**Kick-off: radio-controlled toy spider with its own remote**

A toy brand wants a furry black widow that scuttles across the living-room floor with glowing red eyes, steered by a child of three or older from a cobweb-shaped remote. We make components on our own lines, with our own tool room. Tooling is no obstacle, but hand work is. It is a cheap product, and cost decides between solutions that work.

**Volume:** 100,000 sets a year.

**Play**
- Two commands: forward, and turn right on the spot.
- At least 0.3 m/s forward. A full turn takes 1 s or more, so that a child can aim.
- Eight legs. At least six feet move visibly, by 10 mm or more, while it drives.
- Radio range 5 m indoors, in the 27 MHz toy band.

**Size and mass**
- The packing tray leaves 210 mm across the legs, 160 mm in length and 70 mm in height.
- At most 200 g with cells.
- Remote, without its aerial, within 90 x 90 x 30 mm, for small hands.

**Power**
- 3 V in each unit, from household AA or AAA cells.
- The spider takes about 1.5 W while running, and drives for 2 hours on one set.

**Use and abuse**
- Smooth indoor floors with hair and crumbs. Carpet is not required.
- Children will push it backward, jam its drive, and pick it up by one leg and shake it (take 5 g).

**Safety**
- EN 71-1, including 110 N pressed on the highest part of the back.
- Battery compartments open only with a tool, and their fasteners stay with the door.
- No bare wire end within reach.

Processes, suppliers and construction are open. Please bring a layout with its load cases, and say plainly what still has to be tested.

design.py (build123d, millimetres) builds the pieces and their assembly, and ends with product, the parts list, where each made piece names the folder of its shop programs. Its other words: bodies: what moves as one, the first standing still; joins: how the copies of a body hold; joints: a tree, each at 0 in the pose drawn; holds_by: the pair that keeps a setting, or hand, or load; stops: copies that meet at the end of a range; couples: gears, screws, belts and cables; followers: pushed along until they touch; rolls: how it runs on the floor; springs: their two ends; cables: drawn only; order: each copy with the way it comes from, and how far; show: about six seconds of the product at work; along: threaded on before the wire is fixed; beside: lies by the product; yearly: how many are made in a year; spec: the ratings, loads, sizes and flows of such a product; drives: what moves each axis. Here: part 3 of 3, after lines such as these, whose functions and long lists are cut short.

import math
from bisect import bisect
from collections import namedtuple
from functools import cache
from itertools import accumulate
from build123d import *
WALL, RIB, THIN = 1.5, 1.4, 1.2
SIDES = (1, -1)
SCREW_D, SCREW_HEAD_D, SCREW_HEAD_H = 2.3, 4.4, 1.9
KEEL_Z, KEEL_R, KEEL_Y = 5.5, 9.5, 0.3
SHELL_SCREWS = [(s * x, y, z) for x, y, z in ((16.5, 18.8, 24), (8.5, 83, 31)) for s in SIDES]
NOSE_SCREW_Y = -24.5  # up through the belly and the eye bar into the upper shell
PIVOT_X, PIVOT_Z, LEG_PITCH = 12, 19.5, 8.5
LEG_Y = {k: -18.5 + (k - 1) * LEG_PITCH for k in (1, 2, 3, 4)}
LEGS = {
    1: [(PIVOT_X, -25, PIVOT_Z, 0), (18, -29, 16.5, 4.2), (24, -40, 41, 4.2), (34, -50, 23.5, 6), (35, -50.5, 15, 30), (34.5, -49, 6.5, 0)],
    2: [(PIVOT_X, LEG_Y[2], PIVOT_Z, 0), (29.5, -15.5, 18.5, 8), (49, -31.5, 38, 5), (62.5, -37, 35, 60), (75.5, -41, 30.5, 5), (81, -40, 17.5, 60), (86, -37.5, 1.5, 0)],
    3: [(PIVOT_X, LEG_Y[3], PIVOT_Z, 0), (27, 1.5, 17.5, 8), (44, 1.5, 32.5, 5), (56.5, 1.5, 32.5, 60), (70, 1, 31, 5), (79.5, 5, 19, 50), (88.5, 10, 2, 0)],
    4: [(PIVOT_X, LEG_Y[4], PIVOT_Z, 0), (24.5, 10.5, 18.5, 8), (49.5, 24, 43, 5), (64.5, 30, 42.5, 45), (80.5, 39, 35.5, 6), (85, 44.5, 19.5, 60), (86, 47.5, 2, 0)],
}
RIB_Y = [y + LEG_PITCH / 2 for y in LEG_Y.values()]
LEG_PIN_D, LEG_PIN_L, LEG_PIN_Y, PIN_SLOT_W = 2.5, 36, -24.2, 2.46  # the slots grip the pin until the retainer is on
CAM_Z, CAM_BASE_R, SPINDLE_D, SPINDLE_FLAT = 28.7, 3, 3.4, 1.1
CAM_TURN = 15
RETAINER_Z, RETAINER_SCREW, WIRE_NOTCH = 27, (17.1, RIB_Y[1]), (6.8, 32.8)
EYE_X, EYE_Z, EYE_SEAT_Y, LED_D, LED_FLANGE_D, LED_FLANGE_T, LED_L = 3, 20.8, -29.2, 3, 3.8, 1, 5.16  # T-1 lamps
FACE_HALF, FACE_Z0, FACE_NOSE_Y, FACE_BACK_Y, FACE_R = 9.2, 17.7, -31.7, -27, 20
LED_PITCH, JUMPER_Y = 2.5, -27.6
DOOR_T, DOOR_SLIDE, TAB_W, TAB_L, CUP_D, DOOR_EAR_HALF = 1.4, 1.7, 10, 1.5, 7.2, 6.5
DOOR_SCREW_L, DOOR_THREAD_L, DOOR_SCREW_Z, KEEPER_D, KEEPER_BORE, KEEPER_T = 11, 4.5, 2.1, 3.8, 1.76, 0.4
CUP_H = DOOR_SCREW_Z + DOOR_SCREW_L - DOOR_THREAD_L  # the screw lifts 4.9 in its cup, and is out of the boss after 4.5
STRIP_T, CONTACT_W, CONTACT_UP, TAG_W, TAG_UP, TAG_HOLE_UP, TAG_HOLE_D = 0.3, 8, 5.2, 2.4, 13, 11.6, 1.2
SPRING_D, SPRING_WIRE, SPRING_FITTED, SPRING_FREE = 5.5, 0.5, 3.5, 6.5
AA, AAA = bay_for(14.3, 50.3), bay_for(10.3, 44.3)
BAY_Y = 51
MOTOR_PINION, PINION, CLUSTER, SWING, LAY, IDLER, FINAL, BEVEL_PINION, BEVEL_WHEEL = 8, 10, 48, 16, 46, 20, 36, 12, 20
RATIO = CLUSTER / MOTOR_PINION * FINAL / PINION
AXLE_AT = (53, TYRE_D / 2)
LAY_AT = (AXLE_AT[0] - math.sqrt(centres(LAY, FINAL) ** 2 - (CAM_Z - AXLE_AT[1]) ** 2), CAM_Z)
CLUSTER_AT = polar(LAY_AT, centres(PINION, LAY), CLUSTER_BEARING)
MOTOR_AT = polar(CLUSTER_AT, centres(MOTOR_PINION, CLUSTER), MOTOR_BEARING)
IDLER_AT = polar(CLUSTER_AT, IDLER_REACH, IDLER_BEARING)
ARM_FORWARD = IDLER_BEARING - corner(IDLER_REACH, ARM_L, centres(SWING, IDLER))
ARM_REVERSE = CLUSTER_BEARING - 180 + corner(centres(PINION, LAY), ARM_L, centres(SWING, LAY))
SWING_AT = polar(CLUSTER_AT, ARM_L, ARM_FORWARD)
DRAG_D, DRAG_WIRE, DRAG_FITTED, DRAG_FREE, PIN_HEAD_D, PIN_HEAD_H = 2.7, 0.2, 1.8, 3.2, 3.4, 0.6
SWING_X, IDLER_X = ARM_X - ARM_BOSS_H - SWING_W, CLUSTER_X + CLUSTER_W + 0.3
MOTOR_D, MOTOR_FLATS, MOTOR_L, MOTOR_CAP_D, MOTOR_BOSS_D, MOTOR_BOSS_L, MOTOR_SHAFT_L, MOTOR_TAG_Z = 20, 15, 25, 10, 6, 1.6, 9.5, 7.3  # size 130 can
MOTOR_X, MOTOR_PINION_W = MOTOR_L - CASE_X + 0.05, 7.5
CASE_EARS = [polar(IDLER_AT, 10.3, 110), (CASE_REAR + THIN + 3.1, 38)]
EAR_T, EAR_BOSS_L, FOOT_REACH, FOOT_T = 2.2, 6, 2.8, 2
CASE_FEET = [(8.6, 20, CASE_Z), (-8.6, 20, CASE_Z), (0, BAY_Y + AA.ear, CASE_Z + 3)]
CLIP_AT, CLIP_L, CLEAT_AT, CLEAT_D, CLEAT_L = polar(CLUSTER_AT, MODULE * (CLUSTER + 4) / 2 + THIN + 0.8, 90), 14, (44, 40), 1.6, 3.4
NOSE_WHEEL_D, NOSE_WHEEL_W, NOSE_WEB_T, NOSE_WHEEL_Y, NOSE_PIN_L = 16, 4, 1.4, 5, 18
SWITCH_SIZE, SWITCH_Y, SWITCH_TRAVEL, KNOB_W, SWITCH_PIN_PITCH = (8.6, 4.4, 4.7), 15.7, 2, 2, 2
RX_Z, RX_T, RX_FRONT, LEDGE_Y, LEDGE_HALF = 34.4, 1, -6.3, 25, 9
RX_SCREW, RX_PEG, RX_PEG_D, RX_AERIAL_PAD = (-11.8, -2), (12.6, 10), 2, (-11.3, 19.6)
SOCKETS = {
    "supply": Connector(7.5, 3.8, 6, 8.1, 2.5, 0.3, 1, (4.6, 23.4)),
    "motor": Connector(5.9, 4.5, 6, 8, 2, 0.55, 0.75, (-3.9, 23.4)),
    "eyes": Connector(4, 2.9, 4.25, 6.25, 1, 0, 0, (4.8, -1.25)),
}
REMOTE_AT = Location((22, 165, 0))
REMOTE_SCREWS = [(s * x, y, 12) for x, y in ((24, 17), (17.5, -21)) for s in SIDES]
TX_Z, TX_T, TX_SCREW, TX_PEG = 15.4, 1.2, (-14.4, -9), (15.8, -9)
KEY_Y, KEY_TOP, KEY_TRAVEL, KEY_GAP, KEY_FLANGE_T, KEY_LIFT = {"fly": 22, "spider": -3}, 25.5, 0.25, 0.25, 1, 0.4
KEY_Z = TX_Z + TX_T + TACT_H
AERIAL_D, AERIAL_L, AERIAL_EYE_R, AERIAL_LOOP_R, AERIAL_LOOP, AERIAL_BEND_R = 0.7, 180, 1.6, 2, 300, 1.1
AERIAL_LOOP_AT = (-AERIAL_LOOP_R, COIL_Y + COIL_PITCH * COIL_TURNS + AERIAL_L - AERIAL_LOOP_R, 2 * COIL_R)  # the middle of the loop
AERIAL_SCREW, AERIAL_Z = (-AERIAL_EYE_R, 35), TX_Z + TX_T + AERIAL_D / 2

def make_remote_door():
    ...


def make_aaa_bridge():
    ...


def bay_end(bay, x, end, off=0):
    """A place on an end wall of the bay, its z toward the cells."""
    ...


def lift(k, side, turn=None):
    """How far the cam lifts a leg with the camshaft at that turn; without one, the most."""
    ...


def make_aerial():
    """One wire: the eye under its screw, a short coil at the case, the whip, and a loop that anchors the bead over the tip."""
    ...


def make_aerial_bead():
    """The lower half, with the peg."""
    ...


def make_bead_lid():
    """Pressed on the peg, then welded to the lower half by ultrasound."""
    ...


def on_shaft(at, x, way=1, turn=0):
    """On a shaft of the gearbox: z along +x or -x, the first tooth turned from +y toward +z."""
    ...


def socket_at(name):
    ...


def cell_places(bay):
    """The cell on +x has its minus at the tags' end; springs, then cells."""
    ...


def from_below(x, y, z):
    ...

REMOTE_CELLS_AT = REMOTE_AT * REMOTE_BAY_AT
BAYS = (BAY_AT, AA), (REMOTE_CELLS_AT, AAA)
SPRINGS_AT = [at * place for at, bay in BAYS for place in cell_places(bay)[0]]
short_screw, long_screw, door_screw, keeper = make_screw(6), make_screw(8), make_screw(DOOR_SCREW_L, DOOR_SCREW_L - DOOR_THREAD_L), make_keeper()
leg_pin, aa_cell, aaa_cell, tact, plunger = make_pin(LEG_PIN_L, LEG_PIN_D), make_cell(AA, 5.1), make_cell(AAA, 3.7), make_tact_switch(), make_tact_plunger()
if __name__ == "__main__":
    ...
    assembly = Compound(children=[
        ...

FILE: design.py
        REMOTE_AT * Pos(Z=AERIAL_Z) * make_aerial(),  # Aerial-1
        REMOTE_AT * Pos(Z=AERIAL_Z) * Pos(*AERIAL_LOOP_AT) * make_aerial_bead(),  # Aerial bead-1
        REMOTE_AT * Pos(Z=AERIAL_Z) * Pos(*AERIAL_LOOP_AT) * make_bead_lid(),  # Bead lid-1
        REMOTE_CELLS_AT * bay_end(AAA, 0, -1) * make_aaa_bridge(),  # AAA bridge-1
        *[REMOTE_CELLS_AT * place * aaa_cell for place in cell_places(AAA)[1]],  # AAA cell
        REMOTE_CELLS_AT * make_remote_door(),  # Remote door-1
        *[at * from_below(0, bay.ear, DOOR_SCREW_Z) * door_screw for at, bay in BAYS],  # Door screw
        *[at * Pos(0, bay.ear, CUP_H - KEEPER_T) * keeper for at, bay in BAYS],  # Screw keeper
        *[from_below(x, y, z - RIB) * long_screw for x, y, z in SHELL_SCREWS],  # Long screw
        *[on_shaft(at, EAR_T) * long_screw for at in CASE_EARS],  # Long screw
        *[REMOTE_AT * from_below(x, y, z - RIB) * long_screw for x, y, z in REMOTE_SCREWS],  # Long screw
        REMOTE_AT * Pos(*AERIAL_SCREW, AERIAL_Z + AERIAL_D / 2) * long_screw,  # Long screw
        *[Pos(x, y, z + FOOT_T + RIB) * long_screw for x, y, z in CASE_FEET[:2]],  # Long screw
        from_below(0, NOSE_SCREW_Y, FACE_Z0 - RIB) * long_screw,  # Long screw
        Pos(*CASE_FEET[2]) * Pos(Z=RIB) * short_screw,  # Short screw
        *[Pos(s * RETAINER_SCREW[0], RETAINER_SCREW[1], RETAINER_Z + RIB) * short_screw for s in SIDES],  # Short screw
        Pos(*RX_SCREW, RX_Z + RX_T) * short_screw,  # Short screw
        REMOTE_AT * Pos(*TX_SCREW, TX_Z + TX_T) * short_screw,  # Short screw
    ])


# ---------------------------------------------------------------- the product

def made(name, material, finish):
    return {name: {"folder": name.lower().replace(" ", "_"), "material": material, "finish": finish}}


def bought(name, what, finish, material, grams, **more):
    return {name: {"bought": what, "finish": finish, "material": material, "grams": grams, **more}}


def copies(name, *numbers):
    return [f"{name}-{n}" for n in numbers]


def hinge(name, at, on="frame", **more):
    return {"name": name, "type": "hinge", "on": on, "moves": name, "at": [0, *at], "axis": [1, 0, 0], **more}


def mesh(follows, drive, driven, driver, ratio):
    return {"follows": follows, "drive": drive, "ratio": ratio, "between": [driven, driver]}


def put(names, way=None, travel=30):
    return {"put": [names] if isinstance(names, str) else names, **({"from": way, "travel": travel} if way else {})}


def group(name, *steps):
    return {"group": name, "steps": list(steps)}


def lead(d, colour, *way):
    """A wire through points; the first and the last also give its direction."""
    return {"d": d, "finish": f"{colour} plastic", "through": [["frame", list(p[:3]), *([list(p[3:])] if p[3:] else [])] for p in way]}


def plug_end(name, pole, *heading):
    """Where the lead of pin 1 (pole -1) or pin 2 (pole 1) leaves its plug."""
    socket = SOCKETS[name]
    return (*(socket_at(name) * Pos(pole * socket.pitch / 2, socket.row, socket.mated)).position, *heading)


def over_gearbox(x):
    """From a cell's tag forward over the gear case."""
    tag = (math.copysign(AA.pitch / 2, x), BAY_Y + AA.end - 0.6, KEEL_Z + AA.axis + TAG_HOLE_UP, 0, 0, 1)
    return [tag, (x, 76.3, 40), (x, 72, 47.5), (x, 62, 51.5), (x, *CLIP_AT), (x, 40, 52.6)]


UP, DOWN, LEFT, RIGHT, FORE, AFT = [0, 0, 1], [0, 0, -1], [1, 0, 0], [-1, 0, 0], [0, -1, 0], [0, 1, 0]
HANDS = {1: "Left", -1: "Right"}
LEG_NAMES = {(k, s): f"{HANDS[s]} leg {k}" for s in SIDES for k in LEGS}
MOTOR_NAME = "DC motor 130 with knurled shaft, 3 V 0.5 A, 6000 rpm at 0.8 mN m"
SWITCH_NAME, TACT_NAME = "slide switch SS12D07, 50 V 0.5 A", "tactile switch TS-1187A 5.1 x 5.1 x 3, 12 V 50 mA"
MOTOR_TORQUE, MOTOR_STALL, MOTOR_RPM = 0.0008, 0.003, 6000
MOTOR_TAG_X, SWITCH_PIN_Z, EYE_LEAD_Y = MOTOR_X - MOTOR_L - 3, KEEL_Z + RIB + SWITCH_SIZE[2] + 2.7, EYE_SEAT_Y + 4.3
CONNECTORS = {"Supply": ("B2B-EH-A", "EHR-2", 3), "Motor": ("B2B-PH-K-S", "PHR-2", 2), "Eyes": ("SM02B-SRSS-TB", "SHR-02V-S", 1)}  # socket, plug, amperes
SPRUNG_PLATES = "AA contact-1", "AA bridge-1", "AAA contact-1", "AAA bridge-1"

product = {
    "name": "Radio-controlled toy spider, Black Widow, with cobweb remote",
    "yearly": 100000,
    "pieces": {
        **made("Upper shell", "ABS", "black felt"),  # nylon flock
        **{k: v for name in ("Chassis", "Battery door", "Leg retainer", "Wheel", "Remote front", "Remote back", "Remote door") for k, v in made(name, "ABS", "black plastic").items()},
        # Legs and palps are of plasticised toy PVC, about 55 Shore D, which bends in a hand where the rigid grade would break
        **{k: v for name in ("Eye bar", *LEG_NAMES.values()) for k, v in made(name, "PVC", "black plastic").items()},
        **{k: v for name in ("Camshaft", "Bevel wheel", "Motor pinion", "Cluster gear", "Clutch fork", "Clutch pinion", "Swing arm", "Idler", "Left lay gear", "Right lay gear", "Wheel gear")
           for k, v in made(name, "acetal (POM)", "white plastic").items()},
        **{k: v for name in ("Lay shaft", "Cluster shaft", "Axle", "Swing pin", "Nose pin") for k, v in made(name, "cold-heading steel C10C", "nickel").items()},
        **{k: v for name in ("AA contact", "AAA contact", "AA bridge", "AAA bridge") for k, v in made(name, "steel DC01", "nickel").items()},
        **{k: v for name in ("Fly key", "Spider key") for k, v in made(name, "ABS", "#e0203c plastic").items()},
        **{k: v for name in ("Left gear case", "Right gear case") for k, v in made(name, "PA6", "black plastic").items()},
        **made("Swing gear", "PA6", "white plastic"),
        **made("Nose wheel", "acetal (POM)", "black plastic"),
        **made("Tyre", "rubber NR", "black rubber"),
        **made("Cell spring", "spring steel", "nickel"),
        **made("Drag spring", "stainless steel 304", "stainless steel"),
        **made("Aerial", "stainless spring steel 301", "stainless steel"),
        **made("Aerial bead", "ABS", "black plastic"),
        **made("Bead lid", "ABS", "black plastic"),
        **made("Receiver", "FR4", "green plastic"),
        **made("Transmitter", "FR4", "green plastic"),
        **bought("Motor", MOTOR_NAME, "zinc steel", "steel", 16),
        **bought("Motor shaft", MOTOR_NAME, "steel", "steel", 0.9),
        **bought("Motor capacitor", "ceramic disc capacitor 100 nF 50 V", "orange plastic", "ceramic", 0.1),
        **bought("Power switch", SWITCH_NAME, "zinc steel", "steel", 0.5),
        **bought("Switch slider", SWITCH_NAME, "black plastic", "PA6", 0.1),
        **bought("Key switch", TACT_NAME, "nickel", "steel", 0.1),
        **bought("Key plunger", TACT_NAME, "black plastic", "PA6", 0.02),
        **{k: v for name, (socket, _, amps) in CONNECTORS.items() for k, v in bought(f"{name} socket", f"socket JST {socket}, 2 poles {amps} A", "white plastic", "PA6", 0.2).items()},
        **{k: v for name, (_, plug, amps) in CONNECTORS.items() for k, v in bought(f"{name} plug", f"plug JST {plug}, 2 poles {amps} A", "white plastic", "PA6", 0.1).items()},
        **bought("Door screw", f"captive tapping screw {SCREW_D} x {DOOR_SCREW_L}", "nickel", "steel", 0.4,
                 threads=[{"male": True, "d": SCREW_D, "pitch": -1, "from": [0, 0, DOOR_THREAD_L - DOOR_SCREW_L], "to": [0, 0, -DOOR_SCREW_L]}]),
        **bought("Screw keeper", f"nylon retaining washer for screw {SCREW_D}", "white plastic", "PA6", 0.01, flexible=True),
        "Eye": {"bought": "LED 3", "finish": "#e01010 plastic"},
        "AA cell": {"bought": "CELL AA", "grams": 23},
        "AAA cell": {"bought": "CELL AAA", "grams": 11.5},
        "Leg pin": {"bought": f"ISO2338 {LEG_PIN_D}x{LEG_PIN_L}"},
        "Long screw": {"bought": "TAPPING 2.3x8"},
        "Short screw": {"bought": "TAPPING 2.3x6"},
    },
    "bodies": {
        "frame": ["Chassis-1"],
        "motor": ["Motor shaft-1", "Motor pinion-1"],
        "cluster": ["Cluster shaft-1", "Cluster gear-1", "Clutch fork-1", "Clutch pinion-1"],
        "swing arm": ["Swing arm-1", "Swing pin-1", "Drag spring-1"],
        "swing gear": ["Swing gear-1"],
        "idler": ["Idler-1"],
        "left lay gear": ["Left lay gear-1"],
        "right lay gear": ["Right lay gear-1"],
        "left wheel": ["Wheel gear-1", "Axle-1", "Wheel-1", "Tyre-1"],
        "right wheel": ["Wheel gear-2", "Axle-2", "Wheel-2", "Tyre-2"],
        "nose wheel": ["Nose wheel-1", "Nose pin-1"],
        "camshaft": ["Camshaft-1", "Bevel wheel-1"],
        **{name.lower(): [f"{name}-1"] for name in LEG_NAMES.values()},
        "power": ["Switch slider-1"],
        # A key only rests on its plunger, and the switch's own dome lifts both
        "fly key": ["Fly key-1", "Key plunger-1"],
        "spider key": ["Spider key-1", "Key plunger-2"],
    },
    "joins": [
        *([a, b, "press"] for a, b in (
            ("Motor pinion-1", "Motor shaft-1"), ("Clutch fork-1", "Cluster shaft-1"), ("Cluster gear-1", "Cluster shaft-1"), ("Lay shaft-1", "Left gear case-1"),
            ("Swing pin-1", "Swing arm-1"), ("Bevel wheel-1", "Camshaft-1"), ("Nose wheel-1", "Nose pin-1"), ("AA bridge-1", "Chassis-1"), ("AAA bridge-1", "Remote back-1"),
            ("Aerial bead-1", "Aerial-1"), ("Bead lid-1", "Aerial-1"), ("Bead lid-1", "Aerial bead-1"))),  # the bead's halves are also welded
        *([f"{a}-{n}", f"{b}-{n}", "press"] for a, b in (("Wheel gear", "Axle"), ("Wheel", "Axle"), ("Tyre", "Wheel"), ("Screw keeper", "Door screw")) for n in (1, 2)),
        *([f"{cell} contact-{n}", case, "press"] for cell, case in (("AA", "Chassis-1"), ("AAA", "Remote back-1")) for n in (1, 2)),
        *([f"{name} plug-1", f"{name} socket-1", "press"] for name in CONNECTORS),  # their friction lock
        *([f"{name} socket-1", "Receiver-1", "solder"] for name in CONNECTORS),
        *([part, "Transmitter-1", "solder"] for part in copies("Key switch", 1, 2) + copies("AAA contact", 1, 2)),
        *([f"Cell spring-{n}", plate, "solder"] for n, plate in enumerate(SPRUNG_PLATES, 1)),
        ["Motor capacitor-1", "Motor-1", "solder"],
    ],
    "joints": [
        hinge("motor", MOTOR_AT),
        hinge("cluster", CLUSTER_AT),
        hinge("swing arm", CLUSTER_AT, range=[ARM_REVERSE - ARM_FORWARD, 0], holds_by="load"),
        hinge("swing gear", SWING_AT, on="swing arm"),
        hinge("idler", IDLER_AT),
        hinge("left lay gear", LAY_AT),
        hinge("right lay gear", LAY_AT),
        hinge("left wheel", AXLE_AT),
        hinge("right wheel", AXLE_AT),
        hinge("nose wheel", (NOSE_WHEEL_Y, NOSE_WHEEL_D / 2)),
        hinge("camshaft", (0, CAM_Z), axis=AFT),
        *({"name": name.lower(), "type": "hinge", "on": "frame", "moves": name.lower(), "at": [s * PIVOT_X, LEG_Y[k], PIVOT_Z], "axis": [0, -s, 0],
           "range": [-lift(k, s, CAM_TURN), lift(k, s) - lift(k, s, CAM_TURN)]} for (k, s), name in LEG_NAMES.items()),
        {"name": "power", "type": "slide", "on": "frame", "moves": "power", "at": [0, SWITCH_Y, KEEL_Z], "axis": RIGHT, "range": [0, SWITCH_TRAVEL], "holds_by": ["Power switch-1", "Switch slider-1"]},
        *({"name": f"{name} key", "type": "slide", "on": "frame", "moves": f"{name} key", "at": list((REMOTE_AT * Pos(0, y, KEY_Z)).position), "axis": DOWN, "range": [0, KEY_TRAVEL],
           "holds_by": [f"Key switch-{n}", f"Key plunger-{n}"]} for n, (name, y) in enumerate(KEY_Y.items(), 1)),
    ],
    "stops": [{"joint": "swing arm", "at": at, "between": ["Swing arm-1", "Left gear case-1"]} for at in (0, ARM_REVERSE - ARM_FORWARD)],
    # With the motor reversed the arm swings to its other stop and the swing gear meets the left lay gear without the idler, so the left
    # wheel runs on forward while the right wheel and the camshaft run back: a turn to the right. Listed for the forward stop only
    "couples": [
        mesh("cluster", "motor", "Cluster gear-1", "Motor pinion-1", -MOTOR_PINION / CLUSTER),
        mesh("right lay gear", "cluster", "Right lay gear-1", "Clutch pinion-1", -PINION / LAY),
        mesh("right wheel", "right lay gear", "Wheel gear-2", "Right lay gear-1", -LAY / FINAL),
        mesh("swing gear", "cluster", "Swing gear-1", "Cluster gear-1", -PINION / SWING),
        mesh("idler", "swing gear", "Idler-1", "Swing gear-1", -SWING / IDLER),
        mesh("left lay gear", "idler", "Left lay gear-1", "Idler-1", -IDLER / LAY),
        mesh("left wheel", "left lay gear", "Wheel gear-1", "Left lay gear-1", -LAY / FINAL),
        mesh("camshaft", "right lay gear", "Bevel wheel-1", "Right lay gear-1", -BEVEL_PINION / BEVEL_WHEEL),
    ],
    "followers": [{"joint": name.lower(), "between": [f"{name}-1", "Camshaft-1"], "toward": -1} for name in LEG_NAMES.values()],
    "springs": [
        {"copy": "Drag spring-1", "from": ["swing arm", [SWING_X - DRAG_FITTED, *SWING_AT]], "to": ["swing gear", [SWING_X, *SWING_AT]]},
        *({"copy": f"Cell spring-{n}", "from": ["frame", list(at.position)], "to": ["frame", list((at * Pos(Z=SPRING_FITTED)).position)]} for n, at in enumerate(SPRINGS_AT, 1)),
    ],
    "drives": [{"joint": "motor", "by": ["Motor-1", "Motor shaft-1"], "rated": MOTOR_TORQUE, "peak": MOTOR_STALL, "speed": 6 * MOTOR_RPM, "brake": False}],
    "rolls": {"along": FORE, "wheels": [["left wheel", "Tyre-1"], ["right wheel", "Tyre-2"], ["nose wheel", "Nose wheel-1"]], "driven_by": "right wheel"},
    "beside": ["Remote back-1"],

    # Spider: one rail, 3 V from two AA cells, 0.3 to 0.5 A running, through the power switch and the receiver's resettable fuse,
    #   which holds 0.5 A and trips on the 1.1 A that the cells drive through a stalled motor.
    #   Supply: EH socket; minus straight from its contact, plus by way of the switch.
    #   Motor: PH socket, from the receiver's full bridge; it runs only while a key is held, and in the turn is chopped to a third of the voltage.
    #   Eyes: SH socket, 2 x 15 mA from the rail through the receiver's resistor.
    #   Aerial: 150 mm of wire from its pad on the receiver, under the two clips of the gear case; its far end is free.
    # Remote: one rail, 3 V from two AAA cells, 20 mA, through a resettable fuse of 0.1 A; contacts, key switches and aerial sit on the transmitter without wires.
    "cables": [
        lead(0.9, "black", *over_gearbox(7.5), (5.5, 33, 49.6), (3.6, 26.6, 47), plug_end("supply", -1, *DOWN)),
        lead(0.9, "red", *over_gearbox(-8.5), (-8.8, 33, 45.2), (-10, 27.6, 39.4), (-10.8, 24.4, 34.8), (-9.2, 22.2, 31.6), (-5.5, 19, 30.4), (-3.4, 16.6, 26.5), (-2, 16.3, 21),
             (0, SWITCH_Y + 0.6, SWITCH_PIN_Z, *DOWN)),
        lead(0.9, "red", (SWITCH_PIN_PITCH, SWITCH_Y + 0.6, SWITCH_PIN_Z, *UP), (3, 16.3, 22.5), (3.6, 16.8, 27), (5.5, 19, 30.4), (9.2, 22.2, 31.6), (11.2, 24.6, 35.4), (11.6, 27, 42.4),
             (9.6, 27.2, 46.6), (6.8, 25, 46.6), plug_end("supply", 1, *DOWN)),
        lead(0.9, "blue", plug_end("motor", -1, *UP), (-6.4, 25.8, 46.4), (-10.5, 28.4, 47), (-16, 30, 46.2), (-20.8, 33, 44), (-21.4, *CLEAT_AT), (-22.4, 52, 42.2),
             (MOTOR_TAG_X, MOTOR_AT[0] - 1, MOTOR_AT[1] + MOTOR_TAG_Z, *AFT)),
        lead(0.9, "yellow", plug_end("motor", 1, *UP), (-4.2, 26.6, 47), (-9.5, 29.8, 48.4), (-16, 31, 47.6), (-21.8, 33.6, 44.8), (-22.8, *CLEAT_AT), (-23.1, 53, 36.5),
             (MOTOR_TAG_X, MOTOR_AT[0] - 1, MOTOR_AT[1] - MOTOR_TAG_Z, *AFT)),
        *(lead(0.6, colour, plug_end("eyes", s, *FORE), (6.2 + 0.4 * s, -11, 36.2), (WIRE_NOTCH[0] + 0.3 * s, RIB_Y[0], WIRE_NOTCH[1] + 1.1), (6.3 + 0.35 * s, -20, 30.8), *end) for colour, s, end in (
            ("red", 1, ((5.5, -24, 25.5), (5.1, EYE_LEAD_Y, 21), (EYE_X + 0.25, EYE_LEAD_Y, EYE_Z - LED_PITCH / 2, *RIGHT))),
            ("black", -1, ((4, -23.8, 26.5), (EYE_X, EYE_LEAD_Y, EYE_Z + LED_PITCH / 2 + 0.25, *DOWN))))),
        *(lead(0.5, colour, *((s * (EYE_X - 0.25), JUMPER_Y, EYE_Z + way * LED_PITCH / 2, *RIGHT) for s in SIDES)) for colour, way in (("red", -1), ("black", 1))),
        lead(0.8, "white", (*RX_AERIAL_PAD, RX_Z + RX_T, 0, 1, 1), (-12.4, 27, 41), (-12.2, 33, 45.4), (-12, 39.5, 52.6), (-12, *CLIP_AT), (-12, 62, 53.5), (-12, 71.5, 49.5), (-9, 78, 44), (0, 81.5, 42),
             (9, 78, 44), (12, 71.5, 49.5), (12, 62, 53.5), (12, *CLIP_AT), (12, 39.5, 52.6), (13.6, 31, 44.6), (15.5, 24.5, 36, 0.2, -0.3, -1)),
    ],
    "order": [
        *(group(f"{hand} axle", put(f"Axle-{n}"), put(f"Wheel gear-{n}", way)) for n, hand, way in ((1, "left", RIGHT), (2, "right", LEFT))),
        *(group(f"{hand} wheel", put(f"Wheel-{n}"), put(f"Tyre-{n}", way)) for n, hand, way in ((1, "left", LEFT), (2, "right", RIGHT))),
        group("cluster", put("Cluster shaft-1"), put("Cluster gear-1", LEFT), put("Clutch fork-1", RIGHT), put("Clutch pinion-1", RIGHT)),
        group("swing arm", put("Swing pin-1"), put("Drag spring-1", LEFT), put("Swing gear-1", LEFT), put("Swing arm-1", LEFT)),
        group("motor", put(["Motor-1", "Motor shaft-1"]), put("Motor pinion-1", LEFT)),
        group("right half", put("Right gear case-1"), put("@right axle", LEFT), put("@right wheel", RIGHT)),
        group("gearbox", put("Left gear case-1"), put("@left axle", RIGHT), put("@left wheel", LEFT), *(put(part, RIGHT) for part in ("@swing arm", "Idler-1", "Left lay gear-1")),
              put("Camshaft-1", FORE), {"put": ["Bevel wheel-1"], "path": [[0, 8, 0], [-30, 0, 0]]},
              *(put(part, RIGHT, 55) for part in ("Lay shaft-1", "@cluster", "@motor", "Right lay gear-1", "@right half")), put(copies("Long screw", 5, 6), LEFT), put("Motor capacitor-1", RIGHT)),
        *(group(f"{HANDS[s].lower()} legs", put(f"Leg pin-{n}"), *(put(f"{LEG_NAMES[k, s]}-1", way, 70) for k, way in ((3, FORE), (4, AFT), (2, FORE), (1, FORE)))) for n, s in enumerate(SIDES, 1)),
        *(group(f"sprung contact {n}", put(plate), put(f"Cell spring-{n}", way, 10)) for n, (plate, way) in enumerate(zip(SPRUNG_PLATES, (FORE, AFT, AFT, FORE)), 1)),
        group("receiver", put("Receiver-1"), put([f"{name} socket-1" for name in CONNECTORS], UP, 10)),
        *(group(door.lower(), put(f"{door}-1"), put(f"Screw keeper-{n}", UP, 10)) for n, door in enumerate(("Battery door", "Remote door"), 1)),
        group("aerial", put("Aerial bead-1"), put("Aerial-1", UP), put("Bead lid-1", UP)),
        group("transmitter", put("Transmitter-1"), *(put([f"Key switch-{n}", f"Key plunger-{n}"], UP, 10) for n in (1, 2))),
        put("Chassis-1"),
        *(put(part, DOWN) for part in ("@sprung contact 1", "@sprung contact 2", "AA contact-2", "Nose wheel-1")),
        put("Nose pin-1", LEFT, 40),
        put(["Power switch-1", "Switch slider-1"], UP, 40),
        *(put(part, UP, 60) for part in ("@left legs", "@right legs", "@gearbox", "Leg retainer-1", copies("Short screw", 1, 2, 3), copies("Long screw", 12, 13), "Eye bar-1", copies("Eye", 1, 2))),
        put("@receiver", UP, 40),
        put("Short screw-4", UP),
        put(["Supply plug-1", "Motor plug-1"], UP),
        {"put": ["Eyes plug-1"], "path": [[0, -4, 0], [0, 0, 30]]},
        put("Upper shell-1", UP, 60),
        put(copies("Long screw", 1, 2, 3, 4, 14), DOWN, 40),
        *(put(cell, DOWN) for cell in copies("AA cell", 1, 2)),
        {"put": ["@battery door"], "path": [[0, DOOR_SLIDE, 0], [0, 0, -20]]},
        put("Door screw-1", DOWN),
        group("remote", put("Remote back-1"), *(put(part, DOWN) for part in ("@sprung contact 3", "@sprung contact 4", "AAA contact-2")),
              *(put(part, UP) for part in ("@transmitter", "Short screw-5", "@aerial", "Long screw-11", ["Fly key-1", "Spider key-1"], "Remote front-1")),
              put(copies("Long screw", 7, 8, 9, 10), DOWN), *(put(cell, DOWN) for cell in copies("AAA cell", 1, 2)),
              {"put": ["@remote door"], "path": [[0, -DOOR_SLIDE, 0], [0, 0, -20]]}, put("Door screw-2", DOWN)),
        put("@remote", UP, 60),
    ],
    "show": [
        {"light": True, "seconds": 0.5},
        {"move": {"fly key": KEY_TRAVEL}, "seconds": 0.3},
        {"move": {"motor": -360 * RATIO * 4}, "seconds": 5, "steady": True},
        {"move": {"fly key": 0}, "seconds": 0.3},
    ],
    "spec": {
        "size": [180, None, None], "volts": 3, "watts": 1.5,
        "grams": 215,
        "loads": [{"on": "Upper shell-1", "newtons": 110, "way": DOWN, "at": [0, 50, 63]}],  # the compression test of EN 71-1
    },
}
